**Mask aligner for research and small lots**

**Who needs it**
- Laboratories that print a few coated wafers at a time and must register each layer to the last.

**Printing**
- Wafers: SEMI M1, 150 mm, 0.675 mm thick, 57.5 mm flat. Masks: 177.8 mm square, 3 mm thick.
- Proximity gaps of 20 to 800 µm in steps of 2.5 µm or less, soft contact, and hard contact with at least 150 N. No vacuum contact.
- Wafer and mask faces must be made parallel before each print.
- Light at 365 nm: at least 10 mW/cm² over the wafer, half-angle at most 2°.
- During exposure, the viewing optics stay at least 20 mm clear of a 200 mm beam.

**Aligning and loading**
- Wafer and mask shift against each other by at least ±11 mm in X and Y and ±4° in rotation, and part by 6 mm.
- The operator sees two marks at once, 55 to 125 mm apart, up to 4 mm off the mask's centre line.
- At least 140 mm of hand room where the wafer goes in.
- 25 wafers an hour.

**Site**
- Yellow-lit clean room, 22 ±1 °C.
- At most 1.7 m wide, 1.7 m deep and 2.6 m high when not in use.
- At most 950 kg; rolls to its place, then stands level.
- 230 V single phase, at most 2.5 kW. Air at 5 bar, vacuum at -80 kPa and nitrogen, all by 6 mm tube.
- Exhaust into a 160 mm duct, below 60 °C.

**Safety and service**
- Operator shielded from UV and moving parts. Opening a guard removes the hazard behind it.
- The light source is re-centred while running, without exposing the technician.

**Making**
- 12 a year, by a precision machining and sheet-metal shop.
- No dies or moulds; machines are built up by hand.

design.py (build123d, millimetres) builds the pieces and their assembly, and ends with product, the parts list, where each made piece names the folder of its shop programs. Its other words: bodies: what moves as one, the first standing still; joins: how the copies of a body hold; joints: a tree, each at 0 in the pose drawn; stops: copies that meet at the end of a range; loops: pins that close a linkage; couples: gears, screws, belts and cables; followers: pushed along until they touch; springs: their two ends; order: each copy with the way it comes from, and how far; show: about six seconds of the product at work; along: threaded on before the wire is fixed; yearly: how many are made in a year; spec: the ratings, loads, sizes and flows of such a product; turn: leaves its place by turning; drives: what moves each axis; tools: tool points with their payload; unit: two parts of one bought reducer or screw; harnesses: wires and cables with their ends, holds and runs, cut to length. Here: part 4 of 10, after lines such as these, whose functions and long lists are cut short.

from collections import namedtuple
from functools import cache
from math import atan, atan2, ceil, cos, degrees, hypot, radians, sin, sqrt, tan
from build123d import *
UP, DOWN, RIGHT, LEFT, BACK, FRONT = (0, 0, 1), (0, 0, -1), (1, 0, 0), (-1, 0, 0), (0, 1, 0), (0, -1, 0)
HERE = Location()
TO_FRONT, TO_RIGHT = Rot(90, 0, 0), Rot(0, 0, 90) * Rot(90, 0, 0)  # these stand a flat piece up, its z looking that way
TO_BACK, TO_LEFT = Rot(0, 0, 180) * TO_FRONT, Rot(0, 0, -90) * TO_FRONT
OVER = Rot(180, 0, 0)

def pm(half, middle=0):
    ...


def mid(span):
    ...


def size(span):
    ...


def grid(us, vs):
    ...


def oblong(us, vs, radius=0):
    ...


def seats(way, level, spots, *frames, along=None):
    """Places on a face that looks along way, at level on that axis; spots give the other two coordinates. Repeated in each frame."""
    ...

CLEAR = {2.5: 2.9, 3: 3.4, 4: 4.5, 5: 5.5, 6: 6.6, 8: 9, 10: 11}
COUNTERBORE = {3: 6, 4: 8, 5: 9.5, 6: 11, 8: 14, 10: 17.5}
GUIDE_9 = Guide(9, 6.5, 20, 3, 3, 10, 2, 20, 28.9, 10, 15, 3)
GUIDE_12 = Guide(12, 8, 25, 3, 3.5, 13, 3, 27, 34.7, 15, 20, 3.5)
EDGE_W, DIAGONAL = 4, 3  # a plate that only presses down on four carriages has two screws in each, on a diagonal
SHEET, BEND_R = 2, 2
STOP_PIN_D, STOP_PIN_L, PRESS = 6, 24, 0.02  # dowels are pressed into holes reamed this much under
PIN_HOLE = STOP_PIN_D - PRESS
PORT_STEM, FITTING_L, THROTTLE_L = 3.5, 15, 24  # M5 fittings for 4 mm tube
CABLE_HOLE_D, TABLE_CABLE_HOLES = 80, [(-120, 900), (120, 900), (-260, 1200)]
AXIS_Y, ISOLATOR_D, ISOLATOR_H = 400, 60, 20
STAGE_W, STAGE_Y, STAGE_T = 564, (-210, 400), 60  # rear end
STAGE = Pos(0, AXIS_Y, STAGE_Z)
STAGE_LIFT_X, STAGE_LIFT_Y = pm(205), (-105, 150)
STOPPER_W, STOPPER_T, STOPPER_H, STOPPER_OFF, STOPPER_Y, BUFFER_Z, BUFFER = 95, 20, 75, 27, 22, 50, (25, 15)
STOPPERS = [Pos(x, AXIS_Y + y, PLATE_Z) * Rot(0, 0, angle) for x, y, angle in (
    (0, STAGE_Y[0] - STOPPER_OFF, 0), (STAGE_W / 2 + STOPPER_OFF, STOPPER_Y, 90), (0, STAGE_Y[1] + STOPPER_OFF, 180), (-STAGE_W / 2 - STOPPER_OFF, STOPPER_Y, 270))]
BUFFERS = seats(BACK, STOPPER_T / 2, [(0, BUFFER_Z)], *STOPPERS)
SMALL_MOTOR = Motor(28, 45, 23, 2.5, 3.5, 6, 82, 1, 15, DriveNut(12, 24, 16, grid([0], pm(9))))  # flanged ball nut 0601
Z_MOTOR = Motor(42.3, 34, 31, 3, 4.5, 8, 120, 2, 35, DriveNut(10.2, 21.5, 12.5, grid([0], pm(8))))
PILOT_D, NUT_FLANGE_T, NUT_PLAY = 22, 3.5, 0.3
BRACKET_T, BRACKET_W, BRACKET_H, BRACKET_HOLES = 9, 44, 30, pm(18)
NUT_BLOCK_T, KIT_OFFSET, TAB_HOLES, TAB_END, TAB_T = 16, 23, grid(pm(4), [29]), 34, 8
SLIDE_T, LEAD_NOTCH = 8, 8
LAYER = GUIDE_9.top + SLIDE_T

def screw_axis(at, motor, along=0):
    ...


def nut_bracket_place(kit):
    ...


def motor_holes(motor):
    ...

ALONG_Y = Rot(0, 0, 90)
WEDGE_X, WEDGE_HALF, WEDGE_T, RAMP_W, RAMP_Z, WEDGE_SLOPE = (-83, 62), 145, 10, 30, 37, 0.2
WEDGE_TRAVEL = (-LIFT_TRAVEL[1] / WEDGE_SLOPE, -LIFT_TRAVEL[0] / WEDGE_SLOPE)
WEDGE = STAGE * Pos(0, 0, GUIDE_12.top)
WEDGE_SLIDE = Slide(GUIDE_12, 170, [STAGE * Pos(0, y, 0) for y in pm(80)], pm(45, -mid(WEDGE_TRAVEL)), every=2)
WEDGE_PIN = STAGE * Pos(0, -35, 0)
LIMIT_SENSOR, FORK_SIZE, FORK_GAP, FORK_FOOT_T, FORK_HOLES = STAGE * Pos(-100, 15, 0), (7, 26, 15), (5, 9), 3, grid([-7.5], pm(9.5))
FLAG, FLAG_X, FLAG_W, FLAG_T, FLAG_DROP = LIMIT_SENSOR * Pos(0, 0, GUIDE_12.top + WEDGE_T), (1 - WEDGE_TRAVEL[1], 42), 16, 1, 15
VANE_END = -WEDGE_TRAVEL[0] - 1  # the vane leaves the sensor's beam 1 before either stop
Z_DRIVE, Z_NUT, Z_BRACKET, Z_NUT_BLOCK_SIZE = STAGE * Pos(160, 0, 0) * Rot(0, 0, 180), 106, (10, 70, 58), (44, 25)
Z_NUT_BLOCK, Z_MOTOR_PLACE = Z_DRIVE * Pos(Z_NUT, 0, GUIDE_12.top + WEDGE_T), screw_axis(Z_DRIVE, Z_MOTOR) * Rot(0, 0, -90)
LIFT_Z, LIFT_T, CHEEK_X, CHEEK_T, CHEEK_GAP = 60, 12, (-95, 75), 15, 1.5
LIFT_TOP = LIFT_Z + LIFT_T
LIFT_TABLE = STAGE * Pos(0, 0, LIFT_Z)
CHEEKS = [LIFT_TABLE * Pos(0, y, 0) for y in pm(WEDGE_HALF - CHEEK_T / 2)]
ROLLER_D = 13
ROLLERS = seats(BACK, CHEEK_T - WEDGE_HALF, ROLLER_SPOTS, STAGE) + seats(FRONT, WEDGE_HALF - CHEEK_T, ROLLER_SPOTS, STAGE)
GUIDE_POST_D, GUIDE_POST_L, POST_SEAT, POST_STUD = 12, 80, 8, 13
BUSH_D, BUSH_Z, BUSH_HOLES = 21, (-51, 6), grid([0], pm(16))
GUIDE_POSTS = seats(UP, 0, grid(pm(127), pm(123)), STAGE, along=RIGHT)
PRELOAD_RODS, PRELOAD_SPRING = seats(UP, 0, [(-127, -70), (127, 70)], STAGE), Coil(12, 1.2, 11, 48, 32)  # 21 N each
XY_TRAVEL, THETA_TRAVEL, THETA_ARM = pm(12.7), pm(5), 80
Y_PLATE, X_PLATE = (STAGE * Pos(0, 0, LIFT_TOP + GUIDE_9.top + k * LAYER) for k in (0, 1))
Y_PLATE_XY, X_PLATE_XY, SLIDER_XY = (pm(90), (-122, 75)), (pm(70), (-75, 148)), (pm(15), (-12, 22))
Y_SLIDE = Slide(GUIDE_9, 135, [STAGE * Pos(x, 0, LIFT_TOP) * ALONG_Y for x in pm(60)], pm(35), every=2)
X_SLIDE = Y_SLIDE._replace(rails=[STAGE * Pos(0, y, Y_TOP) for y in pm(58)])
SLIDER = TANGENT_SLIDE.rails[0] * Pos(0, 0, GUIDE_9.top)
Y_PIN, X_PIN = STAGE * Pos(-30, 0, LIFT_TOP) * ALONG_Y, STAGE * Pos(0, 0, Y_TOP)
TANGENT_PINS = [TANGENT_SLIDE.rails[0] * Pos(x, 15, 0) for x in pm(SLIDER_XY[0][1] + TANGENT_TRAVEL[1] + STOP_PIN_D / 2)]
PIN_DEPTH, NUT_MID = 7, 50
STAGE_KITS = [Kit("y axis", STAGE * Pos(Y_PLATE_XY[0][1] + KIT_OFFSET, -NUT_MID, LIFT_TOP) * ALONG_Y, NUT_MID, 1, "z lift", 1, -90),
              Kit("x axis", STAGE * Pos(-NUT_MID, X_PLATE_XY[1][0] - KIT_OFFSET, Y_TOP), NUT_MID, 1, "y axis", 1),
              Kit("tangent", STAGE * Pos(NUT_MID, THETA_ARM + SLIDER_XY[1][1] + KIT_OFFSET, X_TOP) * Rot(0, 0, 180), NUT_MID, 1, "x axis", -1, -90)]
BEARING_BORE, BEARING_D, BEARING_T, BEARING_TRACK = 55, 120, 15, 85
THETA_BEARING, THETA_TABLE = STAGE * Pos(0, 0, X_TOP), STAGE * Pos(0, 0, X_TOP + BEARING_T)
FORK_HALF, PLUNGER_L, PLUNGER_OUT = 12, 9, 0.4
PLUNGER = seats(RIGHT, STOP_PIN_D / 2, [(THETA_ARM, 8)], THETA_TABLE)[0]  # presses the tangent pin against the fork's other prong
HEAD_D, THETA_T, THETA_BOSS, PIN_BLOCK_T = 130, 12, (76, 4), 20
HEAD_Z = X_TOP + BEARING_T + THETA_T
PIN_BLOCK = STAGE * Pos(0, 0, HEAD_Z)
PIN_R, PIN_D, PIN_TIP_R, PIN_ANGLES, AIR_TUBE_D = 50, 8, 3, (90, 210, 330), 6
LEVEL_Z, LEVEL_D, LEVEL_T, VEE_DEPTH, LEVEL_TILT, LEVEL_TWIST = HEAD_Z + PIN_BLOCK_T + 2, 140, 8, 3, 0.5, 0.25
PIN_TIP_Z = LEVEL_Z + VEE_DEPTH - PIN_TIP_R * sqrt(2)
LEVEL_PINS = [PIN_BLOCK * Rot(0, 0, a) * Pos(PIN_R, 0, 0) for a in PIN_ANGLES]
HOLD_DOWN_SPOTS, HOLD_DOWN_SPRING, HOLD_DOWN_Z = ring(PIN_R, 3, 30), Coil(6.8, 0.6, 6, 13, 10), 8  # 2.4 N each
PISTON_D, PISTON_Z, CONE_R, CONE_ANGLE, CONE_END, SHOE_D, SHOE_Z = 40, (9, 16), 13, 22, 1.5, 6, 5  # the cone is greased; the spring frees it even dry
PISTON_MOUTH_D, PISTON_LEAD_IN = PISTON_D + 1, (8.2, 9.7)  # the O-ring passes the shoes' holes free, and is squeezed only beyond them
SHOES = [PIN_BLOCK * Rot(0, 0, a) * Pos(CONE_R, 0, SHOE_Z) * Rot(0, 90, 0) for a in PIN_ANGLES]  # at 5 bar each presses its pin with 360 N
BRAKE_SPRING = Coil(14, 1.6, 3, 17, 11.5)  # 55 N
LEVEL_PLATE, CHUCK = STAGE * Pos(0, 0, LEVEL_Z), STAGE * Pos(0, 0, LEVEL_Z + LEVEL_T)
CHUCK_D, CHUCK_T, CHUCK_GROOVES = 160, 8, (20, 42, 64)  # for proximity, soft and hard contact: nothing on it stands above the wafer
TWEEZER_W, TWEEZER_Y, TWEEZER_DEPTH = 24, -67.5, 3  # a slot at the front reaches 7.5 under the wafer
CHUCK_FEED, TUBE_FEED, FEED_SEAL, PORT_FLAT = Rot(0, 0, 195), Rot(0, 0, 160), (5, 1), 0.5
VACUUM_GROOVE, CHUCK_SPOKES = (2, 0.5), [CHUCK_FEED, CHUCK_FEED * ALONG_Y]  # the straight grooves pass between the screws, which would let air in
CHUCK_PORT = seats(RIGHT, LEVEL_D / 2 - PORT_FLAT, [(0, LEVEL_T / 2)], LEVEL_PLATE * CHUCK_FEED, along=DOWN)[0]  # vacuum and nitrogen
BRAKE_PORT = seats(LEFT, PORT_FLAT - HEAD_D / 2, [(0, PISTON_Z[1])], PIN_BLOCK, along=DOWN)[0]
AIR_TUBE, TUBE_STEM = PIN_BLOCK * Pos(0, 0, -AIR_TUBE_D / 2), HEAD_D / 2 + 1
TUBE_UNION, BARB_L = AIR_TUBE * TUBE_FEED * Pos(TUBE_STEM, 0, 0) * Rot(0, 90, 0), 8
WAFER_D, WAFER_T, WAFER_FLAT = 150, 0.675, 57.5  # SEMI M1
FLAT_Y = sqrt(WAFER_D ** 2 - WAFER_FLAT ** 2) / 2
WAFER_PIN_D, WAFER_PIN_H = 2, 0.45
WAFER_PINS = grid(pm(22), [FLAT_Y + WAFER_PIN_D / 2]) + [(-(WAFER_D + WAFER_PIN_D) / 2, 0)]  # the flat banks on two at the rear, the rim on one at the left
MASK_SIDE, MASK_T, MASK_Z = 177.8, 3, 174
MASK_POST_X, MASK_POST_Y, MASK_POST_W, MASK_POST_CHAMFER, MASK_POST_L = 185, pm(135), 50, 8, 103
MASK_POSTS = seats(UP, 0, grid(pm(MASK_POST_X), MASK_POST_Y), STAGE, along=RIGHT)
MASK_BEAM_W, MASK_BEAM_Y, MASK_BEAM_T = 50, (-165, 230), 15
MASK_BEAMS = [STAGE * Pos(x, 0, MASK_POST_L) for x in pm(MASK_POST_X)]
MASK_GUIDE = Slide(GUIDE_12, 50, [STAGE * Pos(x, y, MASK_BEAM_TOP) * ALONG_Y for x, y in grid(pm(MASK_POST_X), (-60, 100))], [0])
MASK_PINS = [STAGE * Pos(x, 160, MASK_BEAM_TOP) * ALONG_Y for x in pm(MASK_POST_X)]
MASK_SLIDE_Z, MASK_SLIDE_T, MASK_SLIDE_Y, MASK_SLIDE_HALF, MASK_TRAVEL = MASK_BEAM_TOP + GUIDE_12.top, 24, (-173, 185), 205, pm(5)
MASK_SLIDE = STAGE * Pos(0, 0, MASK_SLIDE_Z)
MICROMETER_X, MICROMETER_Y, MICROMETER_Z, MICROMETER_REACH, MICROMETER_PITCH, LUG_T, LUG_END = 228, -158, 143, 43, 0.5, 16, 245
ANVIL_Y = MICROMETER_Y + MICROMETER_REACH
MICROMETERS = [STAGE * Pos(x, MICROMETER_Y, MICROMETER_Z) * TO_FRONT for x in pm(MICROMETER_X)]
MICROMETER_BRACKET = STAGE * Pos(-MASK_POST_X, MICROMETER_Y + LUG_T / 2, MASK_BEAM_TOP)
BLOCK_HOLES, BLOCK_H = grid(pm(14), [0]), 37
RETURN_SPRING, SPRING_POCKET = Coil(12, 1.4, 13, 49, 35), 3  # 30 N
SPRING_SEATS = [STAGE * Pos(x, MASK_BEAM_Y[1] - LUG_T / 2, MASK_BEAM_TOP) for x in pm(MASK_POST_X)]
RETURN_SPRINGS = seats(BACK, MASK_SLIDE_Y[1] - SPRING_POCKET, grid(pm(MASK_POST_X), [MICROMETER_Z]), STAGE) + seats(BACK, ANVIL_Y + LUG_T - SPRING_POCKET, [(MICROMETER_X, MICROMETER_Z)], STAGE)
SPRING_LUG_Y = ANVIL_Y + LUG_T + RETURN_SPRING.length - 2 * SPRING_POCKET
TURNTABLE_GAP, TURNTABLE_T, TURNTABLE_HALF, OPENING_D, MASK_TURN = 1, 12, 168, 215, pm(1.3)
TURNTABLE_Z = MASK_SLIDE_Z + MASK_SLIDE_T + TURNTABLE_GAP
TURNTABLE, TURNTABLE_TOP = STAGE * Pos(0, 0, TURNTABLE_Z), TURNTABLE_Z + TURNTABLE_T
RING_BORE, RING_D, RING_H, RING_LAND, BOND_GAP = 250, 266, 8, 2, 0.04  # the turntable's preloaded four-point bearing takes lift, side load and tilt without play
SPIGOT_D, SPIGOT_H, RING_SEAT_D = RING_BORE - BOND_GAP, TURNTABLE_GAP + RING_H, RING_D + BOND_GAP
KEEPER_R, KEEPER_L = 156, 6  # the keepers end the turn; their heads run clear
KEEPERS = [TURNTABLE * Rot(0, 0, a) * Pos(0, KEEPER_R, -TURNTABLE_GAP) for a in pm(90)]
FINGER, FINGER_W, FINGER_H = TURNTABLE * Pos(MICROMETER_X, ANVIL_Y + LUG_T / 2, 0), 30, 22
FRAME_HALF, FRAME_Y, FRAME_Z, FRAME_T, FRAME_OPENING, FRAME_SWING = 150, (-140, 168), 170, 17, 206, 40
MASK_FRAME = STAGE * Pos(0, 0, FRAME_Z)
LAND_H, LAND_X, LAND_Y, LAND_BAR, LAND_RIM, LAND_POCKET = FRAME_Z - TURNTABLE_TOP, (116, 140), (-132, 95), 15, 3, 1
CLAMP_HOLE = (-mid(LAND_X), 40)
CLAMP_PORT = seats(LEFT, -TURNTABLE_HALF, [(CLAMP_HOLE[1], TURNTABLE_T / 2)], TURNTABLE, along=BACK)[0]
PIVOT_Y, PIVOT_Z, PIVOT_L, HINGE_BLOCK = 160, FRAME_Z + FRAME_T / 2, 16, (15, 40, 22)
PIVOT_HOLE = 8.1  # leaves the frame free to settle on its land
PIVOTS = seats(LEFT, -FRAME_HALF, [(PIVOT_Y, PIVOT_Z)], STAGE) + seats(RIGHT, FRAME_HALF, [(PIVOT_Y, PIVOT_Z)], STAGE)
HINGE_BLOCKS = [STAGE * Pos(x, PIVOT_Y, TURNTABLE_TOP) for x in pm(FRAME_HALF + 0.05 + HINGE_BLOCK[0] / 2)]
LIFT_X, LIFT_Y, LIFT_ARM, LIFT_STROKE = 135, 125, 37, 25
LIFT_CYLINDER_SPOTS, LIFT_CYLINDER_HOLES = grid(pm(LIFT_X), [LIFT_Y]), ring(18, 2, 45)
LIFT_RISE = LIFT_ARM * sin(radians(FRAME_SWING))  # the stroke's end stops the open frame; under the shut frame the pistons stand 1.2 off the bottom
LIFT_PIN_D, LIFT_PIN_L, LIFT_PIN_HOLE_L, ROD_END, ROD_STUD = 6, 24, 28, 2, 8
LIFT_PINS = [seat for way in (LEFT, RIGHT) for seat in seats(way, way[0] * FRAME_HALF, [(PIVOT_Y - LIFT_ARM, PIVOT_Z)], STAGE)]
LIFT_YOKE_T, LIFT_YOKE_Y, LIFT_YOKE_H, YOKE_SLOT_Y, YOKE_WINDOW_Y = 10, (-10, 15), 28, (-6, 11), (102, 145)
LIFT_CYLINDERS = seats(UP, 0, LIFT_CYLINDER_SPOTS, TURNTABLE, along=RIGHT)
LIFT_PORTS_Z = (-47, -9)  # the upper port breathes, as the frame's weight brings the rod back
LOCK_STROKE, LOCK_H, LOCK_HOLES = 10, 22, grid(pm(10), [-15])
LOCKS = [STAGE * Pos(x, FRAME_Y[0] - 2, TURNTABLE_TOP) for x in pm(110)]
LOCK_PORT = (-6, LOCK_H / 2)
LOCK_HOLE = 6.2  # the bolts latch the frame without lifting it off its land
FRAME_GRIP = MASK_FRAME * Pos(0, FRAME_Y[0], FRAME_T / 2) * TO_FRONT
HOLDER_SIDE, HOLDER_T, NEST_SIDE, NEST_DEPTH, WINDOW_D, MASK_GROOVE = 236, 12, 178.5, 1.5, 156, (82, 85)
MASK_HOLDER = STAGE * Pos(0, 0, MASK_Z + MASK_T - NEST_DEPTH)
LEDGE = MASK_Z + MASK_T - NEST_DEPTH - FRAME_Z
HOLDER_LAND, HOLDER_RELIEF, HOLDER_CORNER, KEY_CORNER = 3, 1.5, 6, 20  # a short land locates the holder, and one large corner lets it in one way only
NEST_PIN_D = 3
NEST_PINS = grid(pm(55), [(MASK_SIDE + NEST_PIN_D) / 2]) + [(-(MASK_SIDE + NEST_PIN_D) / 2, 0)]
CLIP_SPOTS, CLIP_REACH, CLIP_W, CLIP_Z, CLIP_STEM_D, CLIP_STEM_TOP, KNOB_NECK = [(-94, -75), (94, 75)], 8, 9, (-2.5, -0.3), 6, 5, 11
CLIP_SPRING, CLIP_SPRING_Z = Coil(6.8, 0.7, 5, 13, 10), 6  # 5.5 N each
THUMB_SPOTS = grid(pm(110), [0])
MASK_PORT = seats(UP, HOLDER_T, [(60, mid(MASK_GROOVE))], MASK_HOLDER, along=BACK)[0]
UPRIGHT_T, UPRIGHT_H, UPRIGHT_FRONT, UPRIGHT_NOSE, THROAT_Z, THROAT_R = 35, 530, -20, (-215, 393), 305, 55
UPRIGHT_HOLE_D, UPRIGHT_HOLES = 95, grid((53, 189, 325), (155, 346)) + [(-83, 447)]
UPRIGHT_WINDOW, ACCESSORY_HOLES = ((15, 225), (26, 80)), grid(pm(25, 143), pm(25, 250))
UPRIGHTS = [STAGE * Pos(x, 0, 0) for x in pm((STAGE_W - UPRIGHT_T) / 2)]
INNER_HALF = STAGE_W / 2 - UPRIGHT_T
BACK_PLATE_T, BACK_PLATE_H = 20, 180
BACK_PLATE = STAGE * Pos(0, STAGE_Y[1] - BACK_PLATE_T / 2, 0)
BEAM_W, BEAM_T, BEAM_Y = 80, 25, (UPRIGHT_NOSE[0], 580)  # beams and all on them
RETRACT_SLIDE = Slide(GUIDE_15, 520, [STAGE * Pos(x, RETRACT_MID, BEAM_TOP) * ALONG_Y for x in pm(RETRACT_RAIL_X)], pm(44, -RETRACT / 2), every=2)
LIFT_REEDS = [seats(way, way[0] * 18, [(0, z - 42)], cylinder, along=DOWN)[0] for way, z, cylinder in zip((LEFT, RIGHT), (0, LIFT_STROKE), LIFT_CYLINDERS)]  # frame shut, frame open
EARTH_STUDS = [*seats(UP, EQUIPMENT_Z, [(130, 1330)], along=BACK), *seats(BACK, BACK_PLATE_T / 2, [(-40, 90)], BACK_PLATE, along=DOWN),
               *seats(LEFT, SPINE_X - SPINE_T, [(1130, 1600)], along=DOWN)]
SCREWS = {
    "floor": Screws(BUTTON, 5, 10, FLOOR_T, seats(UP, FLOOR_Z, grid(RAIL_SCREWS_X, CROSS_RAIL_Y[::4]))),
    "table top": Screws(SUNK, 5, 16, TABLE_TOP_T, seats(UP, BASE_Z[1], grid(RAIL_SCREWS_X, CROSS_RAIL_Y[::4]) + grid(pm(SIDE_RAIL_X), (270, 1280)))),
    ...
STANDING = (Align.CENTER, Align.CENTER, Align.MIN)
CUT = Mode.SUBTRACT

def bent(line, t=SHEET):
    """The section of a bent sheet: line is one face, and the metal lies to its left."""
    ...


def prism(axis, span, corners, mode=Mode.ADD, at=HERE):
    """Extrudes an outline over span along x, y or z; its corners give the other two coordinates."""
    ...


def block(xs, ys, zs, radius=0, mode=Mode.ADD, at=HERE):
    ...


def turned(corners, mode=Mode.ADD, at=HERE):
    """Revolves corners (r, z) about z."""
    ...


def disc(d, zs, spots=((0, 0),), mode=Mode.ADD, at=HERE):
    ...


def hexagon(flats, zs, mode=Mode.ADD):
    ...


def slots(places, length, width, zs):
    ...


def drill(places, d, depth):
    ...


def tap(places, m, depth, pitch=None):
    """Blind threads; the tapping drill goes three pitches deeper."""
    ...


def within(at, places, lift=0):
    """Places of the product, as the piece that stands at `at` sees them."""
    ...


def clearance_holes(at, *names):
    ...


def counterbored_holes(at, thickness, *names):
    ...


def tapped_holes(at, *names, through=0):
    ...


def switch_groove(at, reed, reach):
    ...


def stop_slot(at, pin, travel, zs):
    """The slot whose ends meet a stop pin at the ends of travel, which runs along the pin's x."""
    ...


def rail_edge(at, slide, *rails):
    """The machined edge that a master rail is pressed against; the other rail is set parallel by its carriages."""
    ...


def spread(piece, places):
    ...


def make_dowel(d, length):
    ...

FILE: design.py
def make_grommet(d, t):
    r = d / 2
    with BuildPart() as grommet:
        turned([(r - 2, -t - 3, 0.5), (r - 0.5, -t - 3), (r + 0.6, -t), (r - 0.2, -t), (r - 0.2, 0), (r + 3, 0), (r + 3, 2), (r - 2, 2, 1.5)])
        for angle in range(0, 180, 45):
            block(pm(r + 1), pm(0.75), (-t - 3, -1), mode=CUT, at=Rot(0, 0, angle))
    return grommet.part


# ---------------------------------------------------------------- stage base and screw drives
def pin_holes(at, *pins):
    drill(within(at, pins), PIN_HOLE, PIN_DEPTH + 3)


def stop_pins(*pins):
    return spread(make_dowel(STOP_PIN_D, STOP_PIN_L), [pin * Pos(0, 0, -PIN_DEPTH) for pin in pins])


def make_stage_base():
    with BuildPart() as base:
        block(pm(STAGE_W / 2), STAGE_Y, (-STAGE_T, 0))
        rail_edge(STAGE, WEDGE_SLIDE, 1)
        for x in pm(INNER_HALF - EDGE_W / 2):  # edges that locate the uprights
            block(pm(EDGE_W / 2, x), (UPRIGHT_FRONT, STAGE_Y[1] - 2 * BACK_PLATE_T), (0, GUIDE_12.gap - 1))
        tap(seats(FRONT, STAGE_Y[0], grid(STAGE_LIFT_X, [-STAGE_T / 2])), 12, 20)  # for eye bolts
        for way in (LEFT, RIGHT):
            tap(seats(way, way[0] * STAGE_W / 2, grid(STAGE_LIFT_Y, [-STAGE_T / 2])), 12, 20)
        drill(within(STAGE, GUIDE_POSTS), GUIDE_POST_D, POST_SEAT)  # reamed pilots
        tap(within(STAGE, GUIDE_POSTS, -POST_SEAT), 8, POST_STUD + 3)
        tap(within(STAGE, PRELOAD_RODS), 6, 14)
        pin_holes(STAGE, WEDGE_PIN)
        counterbored_holes(STAGE, STAGE_T, "isolators", "mask posts", "uprights")
        tapped_holes(STAGE, "wedge rails", "z bracket", "limit sensor")
    return base.part


def make_isolator():
    with BuildPart() as isolator:
        r = ISOLATOR_D / 2
        turned([(0, -15), (5, -15), (5, 0), (r, 0), (r, 3), (r - 3, ISOLATOR_H / 2, 8), (r, ISOLATOR_H - 3), (r, ISOLATOR_H), (5, ISOLATOR_H), (5, 6), (0, 6)])
    return isolator.part


def make_stopper():
    x = STOPPER_W / 2
    with BuildPart() as stopper:
        prism("y", pm(STOPPER_T / 2), [(-x, 0), (x, 0), (x, STOPPER_H, 36), (-x, STOPPER_H, 36)])
        drill(within(STOPPERS[0], BUFFERS[:1]), 6, STOPPER_T)  # M6
        counterbored_holes(STOPPERS[0], STOPPER_H, "stoppers")
    return stopper.part


def make_buffer(d, height, m, stem=10):
    with BuildPart() as buffer:
        turned([(0, -stem), (m / 2, -stem), (m / 2, 0), (d / 2, 0), (d / 2, height, 1), (0, height)])
    return buffer.part


def make_motor(motor):
    with BuildPart() as case:
        block(pm(motor.side / 2), pm(motor.side / 2), (-motor.length, 0))
        chamfer(case.edges().filter_by(Axis.Z), (motor.side - motor.pitch) / 3)
        disc(PILOT_D - 0.04, (0, 2))
        disc(motor.screw_d + 0.06, (-20.05, 2), mode=CUT)
        disc(motor.m, (-motor.deep, 0), motor_holes(motor), CUT)
        block((motor.side / 2 - LEAD_NOTCH, motor.side), pm(LEAD_NOTCH / 2), (-motor.length, LEAD_NOTCH - motor.length), mode=CUT)  # the lead leaves to the rear or the side
    return case.part


def make_motor_screw(motor):
    with BuildPart() as screw:
        disc(motor.screw_d, (-20, motor.screw_l))
        chamfer(screw.edges().group_by(Axis.Z)[-1], 0.5)
    return screw.part


def make_motor_nut(motor):
    face = -NUT_BLOCK_T / 2
    with BuildPart() as nut:
        disc(motor.nut.flange, (face - NUT_FLANGE_T, face))
        block(pm(motor.nut.flats / 2), pm(motor.nut.flange), pm(NUT_BLOCK_T), mode=Mode.INTERSECT)
        disc(motor.nut.barrel, (face, face + 11.5))
        disc(motor.screw_d + 0.06, pm(NUT_BLOCK_T), mode=CUT)
        disc(CLEAR[3], pm(NUT_BLOCK_T), motor.nut.holes, CUT)
    return nut.part


def make_motor_bracket():
    kit = STAGE_KITS[0]
    with BuildPart() as bracket:
        block((0, BRACKET_T), pm(BRACKET_W / 2), (0, BRACKET_H))
        disc(PILOT_D, (0, BRACKET_T), mode=CUT, at=screw_axis(HERE, SMALL_MOTOR))
        block(pm(SMALL_MOTOR.nut.flats / 2 + 0.5), pm(SMALL_MOTOR.nut.flange / 2 + 0.5), (0, BRACKET_T), 4, CUT, screw_axis(HERE, SMALL_MOTOR))  # passes the nut's flange
        clearance_holes(kit.at, f"{kit.name} motor")
        counterbored_holes(kit.at, BRACKET_H, f"{kit.name} bracket")
    return bracket.part


def make_nut_bracket():
    kit, half, top = STAGE_KITS[0], 13, LAYER + TAB_T
    with BuildPart() as bracket:
        prism("x", pm(NUT_BLOCK_T / 2), [(-half, 4), (half, 4), (half, LAYER, 4.5), (TAB_END, LAYER), (TAB_END, top), (-half, top)])
        disc(SMALL_MOTOR.nut.barrel + NUT_PLAY, pm(NUT_BLOCK_T), mode=CUT, at=screw_axis(HERE, SMALL_MOTOR))
        tapped_holes(nut_bracket_place(kit), f"{kit.name} nut", through=NUT_BLOCK_T)
        counterbored_holes(nut_bracket_place(kit), TAB_T, f"{kit.name} tab")
    return bracket.part


# ---------------------------------------------------------------- wedge lift
def ramp(x):
    return RAMP_Z + WEDGE_SLOPE * x


def make_wedge():
    thin, thick = WEDGE_X
    with BuildPart() as wedge:
        block(WEDGE_X, pm(WEDGE_HALF - RAMP_W), (0, WEDGE_T))
        for y in pm(WEDGE_HALF - RAMP_W / 2):
            prism("y", pm(RAMP_W / 2, y), [(thin, 0), (thick, 0), (thick, ramp(thick) - GUIDE_12.top), (thin, ramp(thin) - GUIDE_12.top)])
        slots([Pos(thin, y, 0) for y in pm(WEDGE_HALF - RAMP_W - 9)], 60, 18, (0, WEDGE_T))  # run-out for the grinding wheel
        stop_slot(WEDGE, WEDGE_PIN, WEDGE_TRAVEL, (GUIDE_12.top, GUIDE_12.top + WEDGE_T))
        counterbored_holes(WEDGE, WEDGE_T, "wedge")
        tapped_holes(WEDGE, "z nut block", "flag", through=WEDGE_T)
    return wedge.part


def make_limit_flag():
    with BuildPart() as flag:
        prism("x", FLAG_X, bent([(FLAG_T / 2, -FLAG_DROP), (FLAG_T / 2, 0), (FLAG_W, 0)], FLAG_T))
        block((VANE_END, FLAG_X[1]), (-FLAG_T, BEND_R + 2 * FLAG_T), (-FLAG_DROP, FLAG_T), mode=CUT)
        clearance_holes(FLAG, "flag")
    return flag.part


def make_limit_sensor():
    (t, width, height), (gap, depth) = FORK_SIZE, FORK_GAP
    with BuildPart() as sensor:
        block(pm(t / 2), pm(width / 2), (0, height))
        block((-t / 2 - 8, 0), pm(width / 2), (0, FORK_FOOT_T), 2)
        block(pm(t / 2), pm(gap / 2), (height - depth, height), mode=CUT)
        clearance_holes(LIMIT_SENSOR, "limit sensor")
    return sensor.part


def make_z_bracket():
    t, width, height = Z_BRACKET
    foot, neck, step = width / 2, Z_MOTOR.side / 2, SCREWS["z bracket"].grip
    with BuildPart() as bracket:
        prism("x", (0, t), [(-foot, 0), (foot, 0), (foot, step), (neck, step, 3.5), (neck, height), (-neck, height), (-neck, step, 3.5), (-foot, step)])
        disc(PILOT_D, (0, t), mode=CUT, at=screw_axis(HERE, Z_MOTOR))
        clearance_holes(Z_DRIVE, "z motor", "z bracket")
    return bracket.part


def make_z_nut_block():
    width, height = Z_NUT_BLOCK_SIZE
    with BuildPart() as nut_block:
        block(pm(NUT_BLOCK_T / 2), pm(width / 2), (0, height))
        disc(Z_MOTOR.nut.barrel + NUT_PLAY, pm(NUT_BLOCK_T), mode=CUT, at=Z_NUT_BLOCK.inverse() * screw_axis(Z_DRIVE, Z_MOTOR, Z_NUT))
        tapped_holes(Z_NUT_BLOCK, "z nut", through=NUT_BLOCK_T)
        counterbored_holes(Z_NUT_BLOCK, height, "z nut block")
    return nut_block.part


def make_lift_table():
    with BuildPart() as table:
        block(pm(WEDGE_HALF), pm(WEDGE_HALF), (0, LIFT_T), 4)
        rail_edge(LIFT_TABLE, Y_SLIDE, 0)
        drill(within(LIFT_TABLE, GUIDE_POSTS, LIFT_TOP), BUSH_D + 1, LIFT_T)
        drill(within(LIFT_TABLE, PRELOAD_RODS, LIFT_TOP), 9, LIFT_T)
        drill(within(LIFT_TABLE, [Y_PIN]), PIN_HOLE, LIFT_T)
        counterbored_holes(LIFT_TABLE, LIFT_T, "cheeks")
        tapped_holes(LIFT_TABLE, "bushes", "y rails", "y axis bracket", through=LIFT_T)
    return table.part


def make_lift_cheek():
    with BuildPart() as cheek:
        prism("y", pm(CHEEK_T / 2), [(x, ramp(x) + CHEEK_GAP - LIFT_Z) for x in CHEEK_X] + [(x, 0) for x in reversed(CHEEK_X)])
        drill(within(CHEEKS[0], ROLLERS[:2]), 5, CHEEK_T)  # M5
        tapped_holes(CHEEKS[0], "cheeks")
    return cheek.part


def make_follower_stud():
    with BuildPart() as stud:
        turned([(0, -13), (2.5, -13), (2.5, 0), (4.5, 0), (4.5, 0.5), (3, 0.5), (3, 9.5), (4.5, 9.5), (4.5, 10.5), (0, 10.5)])
    return stud.part


def make_follower_roller():
    with BuildPart() as roller:
        turned(oblong((3.03, ROLLER_D / 2), (0.55, 9.45)))
    return roller.part

def make_guide_post():
    r = (GUIDE_POST_D - 0.01) / 2  # g6
    with BuildPart() as post:
        turned([(0, -POST_SEAT - POST_STUD), (4, -POST_SEAT - POST_STUD), (4, -POST_SEAT), (r, -POST_SEAT), (r, GUIDE_POST_L - 1), (r - 1, GUIDE_POST_L), (0, GUIDE_POST_L)])
        hexagon(5, (GUIDE_POST_L - 5, GUIDE_POST_L), CUT)
    return post.part


def make_ball_bush():
    with BuildPart() as bush:
        block(pm(13.5), pm(21), (0, BUSH_Z[1]), 10)
        disc(BUSH_D, BUSH_Z)
        disc(GUIDE_POST_D, BUSH_Z, mode=CUT)
        disc(CLEAR[4], (0, BUSH_Z[1]), BUSH_HOLES, CUT)
    return bush.part


def make_preload_rod():
    head = LIFT_TOP + PRELOAD_SPRING.length
    with BuildPart() as rod:
        turned([(0, -11), (2.4, -11), (3, -10.4), (3, -2), (2.3, -2), (2.3, 0), (4, 0), (4, head), (7, head), (7, head + 3.5), (6.5, head + 4), (0, head + 4)])
        block(pm(7), pm(1), (head + 2, head + 4), mode=CUT)  # driver slot
    return rod.part


# ---------------------------------------------------------------- Y, X and theta
def make_y_plate():
    with BuildPart() as plate:
        block(*Y_PLATE_XY, (0, SLIDE_T), 4)
        rail_edge(Y_PLATE, X_SLIDE, 1)
        stop_slot(Y_PLATE, Y_PIN, XY_TRAVEL, (GUIDE_9.top, LAYER))
        pin_holes(Y_PLATE, X_PIN)
        counterbored_holes(Y_PLATE, SLIDE_T, "y plate")
        tapped_holes(Y_PLATE, "x rails", "y axis tab", "x axis bracket", through=SLIDE_T)
    return plate.part


def make_x_plate():
    with BuildPart() as plate:
        block(*X_PLATE_XY, (0, SLIDE_T), 4)
        disc(BEARING_TRACK + 7, (SLIDE_T - 1, SLIDE_T), mode=CUT)  # clears the inner ring
        stop_slot(X_PLATE, X_PIN, XY_TRAVEL, (GUIDE_9.top, LAYER))
        pin_holes(X_PLATE, *TANGENT_PINS)
        counterbored_holes(X_PLATE, SLIDE_T, "x plate")
        tapped_holes(X_PLATE, "tangent rail", "x axis tab", "tangent bracket", "theta bearing", through=SLIDE_T)
    return plate.part


def make_tangent_slider():
    with BuildPart() as slider:
        block(*SLIDER_XY, (0, SLIDE_T))
        disc(PIN_HOLE, (0, SLIDE_T), mode=CUT)
        counterbored_holes(SLIDER, SLIDE_T, "slider")
        tapped_holes(SLIDER, "tangent tab", through=SLIDE_T)
    return slider.part


def make_outer_ring():
    track, z = BEARING_TRACK / 2 + 0.05, BEARING_T / 2
    with BuildPart() as outer:
        turned([(track, 0), (BEARING_D / 2, 0), (BEARING_D / 2, BEARING_T), (track, BEARING_T), (track, z + 4), (track + 4, z), (track, z - 4)])
        counterbored_holes(THETA_BEARING, BEARING_T, "theta bearing")
    return outer.part


def make_inner_ring():
    track, z = BEARING_TRACK / 2, BEARING_T / 2
    with BuildPart() as inner:
        turned([(BEARING_BORE / 2, 0), (track, 0), (track, z - 4), (track + 4, z), (track, z + 4), (track, BEARING_T), (BEARING_BORE / 2, BEARING_T)])
        tapped_holes(THETA_BEARING, "theta table", through=BEARING_T)
    return inner.part


def make_theta_table():
    boss_d, boss_h = THETA_BOSS
    with BuildPart() as table:
        disc(BEARING_BORE - 0.03, (-5, 0))
        disc(boss_d, (0, boss_h))
        disc(HEAD_D, (boss_h, THETA_T))
        block(pm(FORK_HALF), (0, THETA_ARM + 8), (boss_h, THETA_T), 2)
        fillet(table.edges().filter_by(Axis.Z).filter_by_position(Axis.Y, HEAD_D / 2 - 2, HEAD_D / 2), 4)
        slots([Pos(0, THETA_ARM + 5, 0) * ALONG_Y], 20, STOP_PIN_D + 0.03, (boss_h, THETA_T))
        turned(oblong(pm(PIN_D / 2 + 0.5, PIN_R), (THETA_T - AIR_TUBE_D, THETA_T)), CUT)  # bed of the air tube
        block((PIN_R, HEAD_D), pm(2.5), (THETA_T - AIR_TUBE_D, THETA_T), mode=CUT, at=TUBE_FEED)  # way for its stem
        disc(BRAKE_SPRING.outer + 1, (THETA_T + CONE_END - BRAKE_SPRING.length, THETA_T), mode=CUT)
        disc(3, (-5, THETA_T), mode=CUT)  # vents the room under the brake piston
        drill(within(THETA_TABLE, [PLUNGER], FORK_HALF), 4, FORK_HALF)  # M4
        counterbored_holes(THETA_TABLE, THETA_T, "theta table")
        tapped_holes(THETA_TABLE, "pin block", through=THETA_T)
    return table.part


def make_ball_plunger():
    with BuildPart() as plunger:
        turned([(0, 0), (1, 0, 0.35), (1, PLUNGER_OUT), (1.6, PLUNGER_OUT), (2, 2 * PLUNGER_OUT), (2, PLUNGER_OUT + PLUNGER_L), (0, PLUNGER_OUT + PLUNGER_L)])
        hexagon(2, (PLUNGER_L - 1.5, PLUNGER_OUT + PLUNGER_L), CUT)
    return plunger.part


# ---------------------------------------------------------------- levelling head and chuck
def make_air_tube():
    with BuildPart() as tube:
        Torus(PIN_R, AIR_TUBE_D / 2)
        disc(4, (PIN_R, TUBE_STEM), at=TUBE_FEED * Rot(0, 90, 0))
        disc(2.5, (PIN_R, TUBE_STEM), mode=CUT, at=TUBE_FEED * Rot(0, 90, 0))
    return tube.part


def make_tube_union():
    with BuildPart() as union:
        turned([(0.75, -BARB_L), (1.2, -BARB_L), (1.5, 3 - BARB_L), (1.27, 3 - BARB_L), (1.27, 0), (4, 0), (4, FITTING_L), (2, FITTING_L), (2, FITTING_L - 11), (0.75, FITTING_L - 11)])
    return union.part


def make_pin_block():
    mouth, bore, floor = PISTON_MOUTH_D / 2, PISTON_D / 2, PISTON_Z[1] + 1
    with BuildPart() as pin_block:
        disc(HEAD_D, (0, PIN_BLOCK_T))
        turned([(0, 0), (mouth, 0), (mouth, PISTON_LEAD_IN[0]), (bore, PISTON_LEAD_IN[1]), (bore, floor), (0, floor)], CUT)
        drill(within(PIN_BLOCK, LEVEL_PINS, PIN_BLOCK_T), PIN_D, PIN_BLOCK_T)
        drill(within(PIN_BLOCK, SHOES, HEAD_D / 2), SHOE_D, HEAD_D / 2)
        disc(8, (0, HOLD_DOWN_Z + HOLD_DOWN_SPRING.length), HOLD_DOWN_SPOTS, CUT)
        port = within(PIN_BLOCK, [BRAKE_PORT])
        block(pm(5.5), pm(HEAD_D / 2), (0, PORT_FLAT), mode=CUT, at=port[0])
        tap(port, 5, 6)
        drill(port, 3.5, (HEAD_D - PISTON_D) / 2 + 1)
        clearance_holes(PIN_BLOCK, "hold down")
        counterbored_holes(PIN_BLOCK, PIN_BLOCK_T, "pin block")
    return pin_block.part


def make_levelling_pin():
    r, tip = (PIN_D - 0.03) / 2, PIN_TIP_Z - HEAD_Z
    with BuildPart() as pin:
        turned([(0, 0), (r, 0, 1), (r, tip - 3), (PIN_TIP_R, tip - 2), (PIN_TIP_R, tip), (0, tip)])
        with Locations((0, 0, tip)):
            Sphere(PIN_TIP_R, arc_size1=0, align=STANDING)
    return pin.part


def make_brake_piston():
    r, (low, high), lean = (PISTON_D - 0.08) / 2, PISTON_Z, tan(radians(CONE_ANGLE))
    with BuildPart() as piston:
        turned([(0, CONE_END), (CONE_R + lean * (CONE_END - SHOE_Z), CONE_END), (CONE_R + lean * (low - SHOE_Z), low), (r, low), (r, high - 1), (r - 1, high), (0, high)])
        turned(oblong((PISTON_D / 2 - 1.7, PISTON_D / 2), (low + 1.5, low + 4.2)), CUT)  # O-ring 36 x 2
    return piston.part


def make_brake_shoe():
    with BuildPart() as shoe:
        disc(SHOE_D - 0.04, (-2, PIN_R - PIN_D / 2 - CONE_R))
        block(pm(SHOE_D), pm(SHOE_D), (-SHOE_D, 0), mode=CUT, at=Rot(0, CONE_ANGLE, 0))  # the bevel lies along the piston's cone
    return shoe.part


def make_levelling_plate():
    with BuildPart() as plate:
        disc(LEVEL_D, (0, LEVEL_T))
        for angle in PIN_ANGLES:
            vee = Rot(0, 0, angle) * Pos(PIN_R - 8, 0, 0)
            prism("x", (0, LEVEL_D / 2), [(-VEE_DEPTH, 0), (VEE_DEPTH, 0), (0, VEE_DEPTH)], CUT, vee)
            disc(8, (0, VEE_DEPTH + 0.5), mode=CUT, at=vee)  # run-out
        port = within(LEVEL_PLATE, [CHUCK_PORT])
        block(pm(LEVEL_T), pm(LEVEL_D / 2), (0, PORT_FLAT), mode=CUT, at=port[0])
        tap(port, 5, 6)
        drill(port, 3, LEVEL_D / 2 - PORT_FLAT - CHUCK_GROOVES[1])
        disc(4, (2, LEVEL_T), [(CHUCK_GROOVES[1], 0)], CUT, CHUCK_FEED)
        disc(FEED_SEAL[0] + 2 * FEED_SEAL[1], (LEVEL_T - 0.8 * FEED_SEAL[1], LEVEL_T), [(CHUCK_GROOVES[1], 0)], CUT, CHUCK_FEED)
        drill(within(LEVEL_PLATE, SCREWS["pin block"].seats, LEVEL_Z + LEVEL_T - HEAD_Z), COUNTERBORE[4], LEVEL_T)
        tapped_holes(LEVEL_PLATE, "hold down", "chuck", through=LEVEL_T)
    return plate.part


def make_chuck():
    half, grooves = VACUUM_GROOVE[0] / 2, (CHUCK_T - VACUUM_GROOVE[1], CHUCK_T)
    with BuildPart() as chuck:
        disc(CHUCK_D, (0, CHUCK_T))
        for r in CHUCK_GROOVES:
            turned(oblong(pm(half, r), grooves), CUT)
        for spoke in CHUCK_SPOKES:
            block(pm(CHUCK_GROOVES[-1]), pm(half), grooves, mode=CUT, at=spoke)
        disc(3, (0, CHUCK_T), [(CHUCK_GROOVES[1], 0)], CUT, CHUCK_FEED)
        block(pm(TWEEZER_W / 2), (-CHUCK_D, TWEEZER_Y), (CHUCK_T - TWEEZER_DEPTH, CHUCK_T), 4, CUT)
        disc(WAFER_PIN_D - PRESS, (0, CHUCK_T), WAFER_PINS, CUT)
        counterbored_holes(CHUCK, CHUCK_T, "chuck")
    return chuck.part


def make_wafer():
    with BuildPart() as wafer:
        disc(WAFER_D, (0, WAFER_T))
        block(pm(WAFER_D), (FLAT_Y, WAFER_D), (0, WAFER_T), mode=CUT)
    return wafer.part


def make_plain_block(width, length, height):
    with BuildPart() as plain:
        block(pm(width / 2), pm(length / 2), (0, height))
    return plain.part


# ---------------------------------------------------------------- mask stage
def spring_pockets(at, places):
    drill(within(at, places, RETURN_SPRING.length), RETURN_SPRING.outer + 1, RETURN_SPRING.length)


def make_mask_post():
    with BuildPart() as post:
        block(pm(MASK_POST_W / 2), pm(MASK_POST_W / 2), (0, MASK_POST_L))
        chamfer(post.edges().filter_by(Axis.Z), MASK_POST_CHAMFER)
        tapped_holes(MASK_POSTS[0], "mask posts", "mask beams")
    return post.part


def mask_beam(at, *master_rails):
    with BuildPart() as beam:
        block(pm(MASK_BEAM_W / 2), MASK_BEAM_Y, (0, MASK_BEAM_T))
        rail_edge(at, MASK_GUIDE, *master_rails)
        drill(within(at, MASK_PINS), PIN_HOLE, MASK_BEAM_T)
        counterbored_holes(at, MASK_BEAM_T, "mask beams")
        tapped_holes(at, "mask rails", "micrometer bracket", "spring seats", through=MASK_BEAM_T)
    return beam.part


def make_left_mask_beam():
    return mask_beam(MASK_BEAMS[0], 0, 1)


def make_right_mask_beam():
    return mask_beam(MASK_BEAMS[1])


def make_micrometer_bracket():
    with BuildPart() as bracket:
        block((MASK_POST_X - LUG_END, MASK_BEAM_W / 2), pm(LUG_T / 2), (0, BLOCK_H))
        drill(within(MICROMETER_BRACKET, MICROMETERS), 12, LUG_T)  # M12 x 1
        counterbored_holes(MICROMETER_BRACKET, BLOCK_H, "micrometer bracket")
    return bracket.part


def make_spring_seat():
    with BuildPart() as seat:
        block(pm(MASK_BEAM_W / 2), pm(LUG_T / 2), (0, BLOCK_H))
        spring_pockets(SPRING_SEATS[0], RETURN_SPRINGS)
        counterbored_holes(SPRING_SEATS[0], BLOCK_H, "spring seats")
    return seat.part


def make_micrometer_sleeve():
    with BuildPart() as sleeve:
        turned([(4, -LUG_T), (6, -LUG_T), (6, 0), (11, 0), (11, 30), (4, 30)])
    return sleeve.part


def make_micrometer_thimble():
    with BuildPart() as thimble:
        turned([(0, -MICROMETER_REACH), (4, -MICROMETER_REACH, 3.5), (4, 38), (11.2, 38), (11.2, 10), (22, 10), (27, 16), (27, 48, 3), (20, 48),
                (20, 58, 2), (13, 58), (13, 76, 2), (0, 76)])
        with Locations((0, 0, 20)), PolarLocations(27, 25):
            Box(0.6, 0.5, 8, mode=CUT)  # ticks of 0.02
    return thimble.part


def make_mask_slide(stock=0):
    (front, rear), x, lug = MASK_SLIDE_Y, MASK_SLIDE_HALF, MICROMETER_Y + LUG_T
    with BuildPart() as slide:
        prism("z", (0, MASK_SLIDE_T), [
            (-FRAME_HALF, front), (FRAME_HALF, front), (FRAME_HALF, MICROMETER_Y, 6), (LUG_END, MICROMETER_Y), (LUG_END, lug), (x, lug, 6),
            (x, SPRING_LUG_Y, 6), (LUG_END, SPRING_LUG_Y), (LUG_END, SPRING_LUG_Y + LUG_T), (x, SPRING_LUG_Y + LUG_T, 6), (x, rear), (-x, rear),
            (-x, ANVIL_Y + LUG_T, 6), (-LUG_END, ANVIL_Y + LUG_T), (-LUG_END, ANVIL_Y), (-FRAME_HALF, ANVIL_Y, 6)])
        block(pm(LIFT_X), (-150, 170), (0, 10), 12, CUT)  # room for the tangent drive
        disc(RING_D - 2 * RING_LAND, (0, MASK_SLIDE_T), mode=CUT)
        disc(RING_SEAT_D - 2 * stock, (MASK_SLIDE_T - RING_H, MASK_SLIDE_T), mode=CUT)
        for u, v in LIFT_CYLINDER_SPOTS:
            block(pm(25, u), pm(25, v), (0, MASK_SLIDE_T), 6, CUT)
        drill(within(MASK_SLIDE, MICROMETERS), 12, LUG_T)  # M12 x 1
        tap(within(MASK_SLIDE, KEEPERS), 6, 13)
        for pin in MASK_PINS:
            stop_slot(MASK_SLIDE, pin, MASK_TRAVEL, (GUIDE_12.top, GUIDE_12.top + 6))
        spring_pockets(MASK_SLIDE, RETURN_SPRINGS[:2])
        block(pm(RETURN_SPRING.outer / 2 + 3, MICROMETER_X), pm(SPRING_POCKET, SPRING_LUG_Y), (MICROMETER_Z - MASK_SLIDE_Z - 6.5, MASK_SLIDE_T), 2.9, CUT)  # spring seat
        counterbored_holes(MASK_SLIDE, MASK_SLIDE_T, "mask slide")
    return slide.part


def make_turntable(stock=0):
    (front, rear), x, arm = MASK_SLIDE_Y, TURNTABLE_HALF, MICROMETER_X + FINGER_W / 2
    play = KEEPER_R * radians(size(MASK_TURN))
    with BuildPart() as table:
        prism("z", (0, TURNTABLE_T), [
            (-x, -135), (-130, front), (-90, front), (-90, -135, 6), (90, -135, 6), (90, front), (130, front), (x, -135), (x, ANVIL_Y, 6),
            (arm, ANVIL_Y), (arm, ANVIL_Y + LUG_T), (x, ANVIL_Y + 45, 6), (x, rear), (-x, rear)])
        disc(SPIGOT_D + 2 * stock, (-SPIGOT_H, 0))
        disc(RING_BORE + 2 * RING_LAND, (-TURNTABLE_GAP, 0))
        disc(OPENING_D, (-SPIGOT_H, TURNTABLE_T), mode=CUT)
        slots(within(TURNTABLE, KEEPERS, TURNTABLE_GAP), 8 + play, 8.5, (0, TURNTABLE_T))
        slots(within(TURNTABLE, KEEPERS, TURNTABLE_GAP), 15 + play, 15, (KEEPER_L - TURNTABLE_GAP - 0.3, TURNTABLE_T))
        for place in within(TURNTABLE, LIFT_CYLINDERS):
            block(pm(LIFT_YOKE_T / 2 + 1), pm(size(LIFT_YOKE_Y) / 2 + 2, mid(LIFT_YOKE_Y)), (0, TURNTABLE_T), 3.5, CUT, place)
        port = within(TURNTABLE, [CLAMP_PORT])
        tap(port, 5, 6)
        drill(port, 4.2, TURNTABLE_HALF + CLAMP_HOLE[0] + 2)
        disc(3, (TURNTABLE_T / 2, TURNTABLE_T), [CLAMP_HOLE], CUT)
        counterbored_holes(TURNTABLE, TURNTABLE_T, "finger", "lift cylinders")
        tapped_holes(TURNTABLE, "hinge blocks", "locks", through=TURNTABLE_T)
    return table.part


def make_thin_ring(seat_d):
    track, z = (RING_BORE + RING_D) / 4, RING_H / 2
    with BuildPart() as race:
        turned([(seat_d / 2, 0), (track, 0), (track, z - 2), (track + 2, z), (track, z + 2), (track, RING_H), (seat_d / 2, RING_H)])
    return race.part


def make_turntable_finger():
    with BuildPart() as finger:
        block(pm(FINGER_W / 2), pm(LUG_T / 2), (-FINGER_H, 0))
        spring_pockets(FINGER, RETURN_SPRINGS)
        tapped_holes(FINGER, "finger")
    return finger.part


def make_hinge_block():
    t, length, height = HINGE_BLOCK
    with BuildPart() as hinge:
        prism("x", pm(t / 2), [(-length / 2, 0), (length / 2, 0), (length / 2, height), (-length / 2, height)])
        drill(within(HINGE_BLOCKS[0], PIVOTS, PIVOT_L), PIVOT_HOLE, PIVOT_L)
        counterbored_holes(HINGE_BLOCKS[0], height, "hinge blocks")
    return hinge.part


def make_lift_cylinder():
    with BuildPart() as barrel:
        block(pm(18), pm(18), (-55, 0), 4)
        disc(10.06, (-45, 0), mode=CUT)
        disc(5, (-11, 0), LIFT_CYLINDER_HOLES, CUT)
        drill(seats(BACK, 18, grid([0], LIFT_PORTS_Z)), 5, 5)  # M5 ports
        for place, reed in zip(LIFT_CYLINDERS, LIFT_REEDS):
            switch_groove(place, reed, 55)
    return barrel.part


def make_lift_rod():
    with BuildPart() as rod:
        disc(10, (LIFT_STROKE - LIFT_RISE - 45, ROD_END))
        disc(6, (ROD_END, ROD_END + ROD_STUD))
    return rod.part


def make_lift_yoke():
    with BuildPart() as yoke:
        block(pm(LIFT_YOKE_T / 2), LIFT_YOKE_Y, (0, LIFT_YOKE_H))
        slots([Pos(0, mid(YOKE_SLOT_Y), PIVOT_Z - TURNTABLE_Z - ROD_END) * TO_RIGHT], size(YOKE_SLOT_Y), LIFT_PIN_D + 0.1, pm(LIFT_YOKE_T / 2))
        tap([OVER], 6, ROD_STUD + 2)
    return yoke.part


LOCK_AXIS = Pos(0, 0, PIVOT_Z - TURNTABLE_TOP) * TO_BACK


def make_lock_cylinder():
    with BuildPart() as barrel:
        block(pm(16), (-30, 0), (0, LOCK_H), 2)
        disc(6.02, (-28, 0), mode=CUT, at=LOCK_AXIS)
        counterbored_holes(LOCKS[0], LOCK_H, "locks")
        drill(seats(LEFT, -16, [LOCK_PORT]) + seats(RIGHT, 16, [LOCK_PORT]), 4, 10)  # push-in cartridges, the inner one plugged
    return barrel.part


def make_lock_bolt():
    with BuildPart() as bolt:
        turned([(0, LOCK_STROKE - 28), (2.98, LOCK_STROKE - 28), (2.98, LOCK_STROKE - 2), (2, LOCK_STROKE), (0, LOCK_STROKE)], at=LOCK_AXIS)
    return bolt.part


def holder_outline(grow):
    return [(u, v, (KEY_CORNER if u > 0 and v > 0 else HOLDER_CORNER) + grow) for u, v, _ in oblong(pm(HOLDER_SIDE / 2 + grow), pm(HOLDER_SIDE / 2 + grow))]


def land_outline(rim):
    (inner, outer), (front, rear), r = LAND_X, LAND_Y, 8
    half = [(outer - rim, front + rim, r - rim), (outer - rim, rear - rim, r - rim), (inner + rim, rear - rim, r - rim), (inner + rim, front + LAND_BAR - rim, r + rim)]
    return half + [(-u, v, radius) for u, v, radius in reversed(half)]


def make_mask_frame():
    front, rear = FRAME_Y
    with BuildPart() as frame:
        prism("x", pm(FRAME_HALF), [(front, 0), (rear - 5, 0), (rear, 5), (rear, FRAME_T), (front, FRAME_T)])
        prism("z", (-LAND_H, 0), land_outline(0))
        prism("z", (-LAND_H, LAND_POCKET - LAND_H), land_outline(LAND_RIM), CUT)
        block(pm(FRAME_OPENING / 2), pm(FRAME_OPENING / 2), (0, FRAME_T), 6, CUT)
        prism("z", (LEDGE, FRAME_T), holder_outline(0), CUT)
        prism("z", (LEDGE + HOLDER_LAND, FRAME_T), holder_outline(HOLDER_RELIEF), CUT)
        for x in pm(LIFT_X):
            block(pm(LIFT_YOKE_T / 2 + 1, x), YOKE_WINDOW_Y, (0, FRAME_T), 4.5, CUT)
        disc(5, (0, LEDGE), THUMB_SPOTS, CUT)  # M5
        tap(within(MASK_FRAME, PIVOTS), 6, 13)
        drill(within(MASK_FRAME, LIFT_PINS), LIFT_PIN_D - PRESS, LIFT_PIN_HOLE_L)
        drill(within(MASK_FRAME, [lock * LOCK_AXIS * OVER for lock in LOCKS]), LOCK_HOLE, LOCK_STROKE + 3)
        tapped_holes(MASK_FRAME, "frame grip")
    return frame.part


def make_frame_grip():
    with BuildPart() as grip:
        prism("y", pm(FRAME_T / 2), [(-28, 0), (28, 0), (28, 25, 8), (-28, 25, 8)])
        counterbored_holes(FRAME_GRIP, 25, "frame grip")
    return grip.part


def make_mask_holder():
    nest, (inner, outer) = NEST_SIDE / 2, MASK_GROOVE
    with BuildPart() as holder:
        prism("z", (0, HOLDER_T), holder_outline(-0.1))
        block(pm(nest), pm(nest), (0, NEST_DEPTH), mode=CUT)  # nest for a 7 inch mask
        disc(8, (0, NEST_DEPTH), grid(pm(nest), pm(nest)) + NEST_PINS, CUT)
        with BuildSketch(Plane.XY.offset(NEST_DEPTH)):  # vacuum groove
            RectangleRounded(2 * outer, 2 * outer, 10)
            RectangleRounded(2 * inner, 2 * inner, 7, mode=CUT)
        extrude(amount=1, mode=CUT)
        disc(WINDOW_D, (0, HOLDER_T), mode=CUT)
        port = within(MASK_HOLDER, [MASK_PORT])
        tap(port, 5, 5)
        drill(port, 2, HOLDER_T)
        disc(NEST_PIN_D - PRESS, (0, HOLDER_T), NEST_PINS, CUT)
        disc(CLEAR[5], (0, HOLDER_T), THUMB_SPOTS, CUT)
        disc(CLIP_STEM_D, (0, HOLDER_T), CLIP_SPOTS, CUT)
        disc(8, (CLIP_SPRING_Z, HOLDER_T), CLIP_SPOTS, CUT)
    return holder.part


def make_mask_clip():
    low, shoulder = CLIP_Z
    with BuildPart() as clip:
        block((-CLIP_REACH, CLIP_W / 2), pm(CLIP_W / 2), (low, NEST_DEPTH - MASK_T), 4)
        disc(CLIP_W - 1, CLIP_Z)
        disc(CLIP_STEM_D - 0.1, (shoulder, CLIP_STEM_TOP))
        disc(3, (low, CLIP_STEM_TOP), mode=CUT)  # M3
    return clip.part


def make_clip_knob():
    with BuildPart() as knob:
        turned([(0, -KNOB_NECK - 6), (1.5, -KNOB_NECK - 6), (1.5, -KNOB_NECK), (2.5, -KNOB_NECK), (2.5, 0), (9, 0), (9, 5, 1), (0, 5)])
    return knob.part


def make_thumb_screw():
    with BuildPart() as screw:
        turned([(0, -18), (2.5, -18), (2.5, 0), (10, 0), (10, 5, 1), (0, 5)])
    return screw.part


# ---------------------------------------------------------------- uprights and retract slide
def make_upright():
    (nose_y, nose_z), rear, xs = UPRIGHT_NOSE, STAGE_Y[1], pm(UPRIGHT_T / 2)
    with BuildPart() as upright:
        prism("x", xs, [(UPRIGHT_FRONT, 0), (rear, 0), (rear, UPRIGHT_H), (nose_y, UPRIGHT_H), (nose_y, nose_z, 10), (UPRIGHT_FRONT, THROAT_Z, THROAT_R)])
        prism("x", xs, oblong(*UPRIGHT_WINDOW, 10), CUT)
        drill(seats(RIGHT, xs[1], UPRIGHT_HOLES), UPRIGHT_HOLE_D, UPRIGHT_T)
        drill(seats(RIGHT, xs[1], ACCESSORY_HOLES), CLEAR[5], UPRIGHT_T)
        clearance_holes(UPRIGHTS[0], "back plate")
        tapped_holes(UPRIGHTS[0], "uprights", "top beams")
        tapped_holes(UPRIGHTS[1], "chain tray")
    return upright.part


def make_back_plate():
    with BuildPart() as plate:
        block(pm(INNER_HALF), pm(BACK_PLATE_T / 2), (0, BACK_PLATE_H))
        drill(seats(BACK, BACK_PLATE_T / 2, grid(pm(120), [70])), CABLE_HOLE_D, BACK_PLATE_T)
        tapped_holes(BACK_PLATE, "back plate")
        tap(within(BACK_PLATE, EARTH_STUDS[1:2]), 5, 9)
    return plate.part


def top_beam(at, *master_rails):
    with BuildPart() as beam:
        block(pm(BEAM_W / 2), BEAM_Y, (0, BEAM_T))
        rail_edge(at, RETRACT_SLIDE, *master_rails)
        counterbored_holes(at, BEAM_T, "top beams")
        tapped_holes(at, "tie bar", "retract rails", "rodless", "stop blocks")
    return beam.part
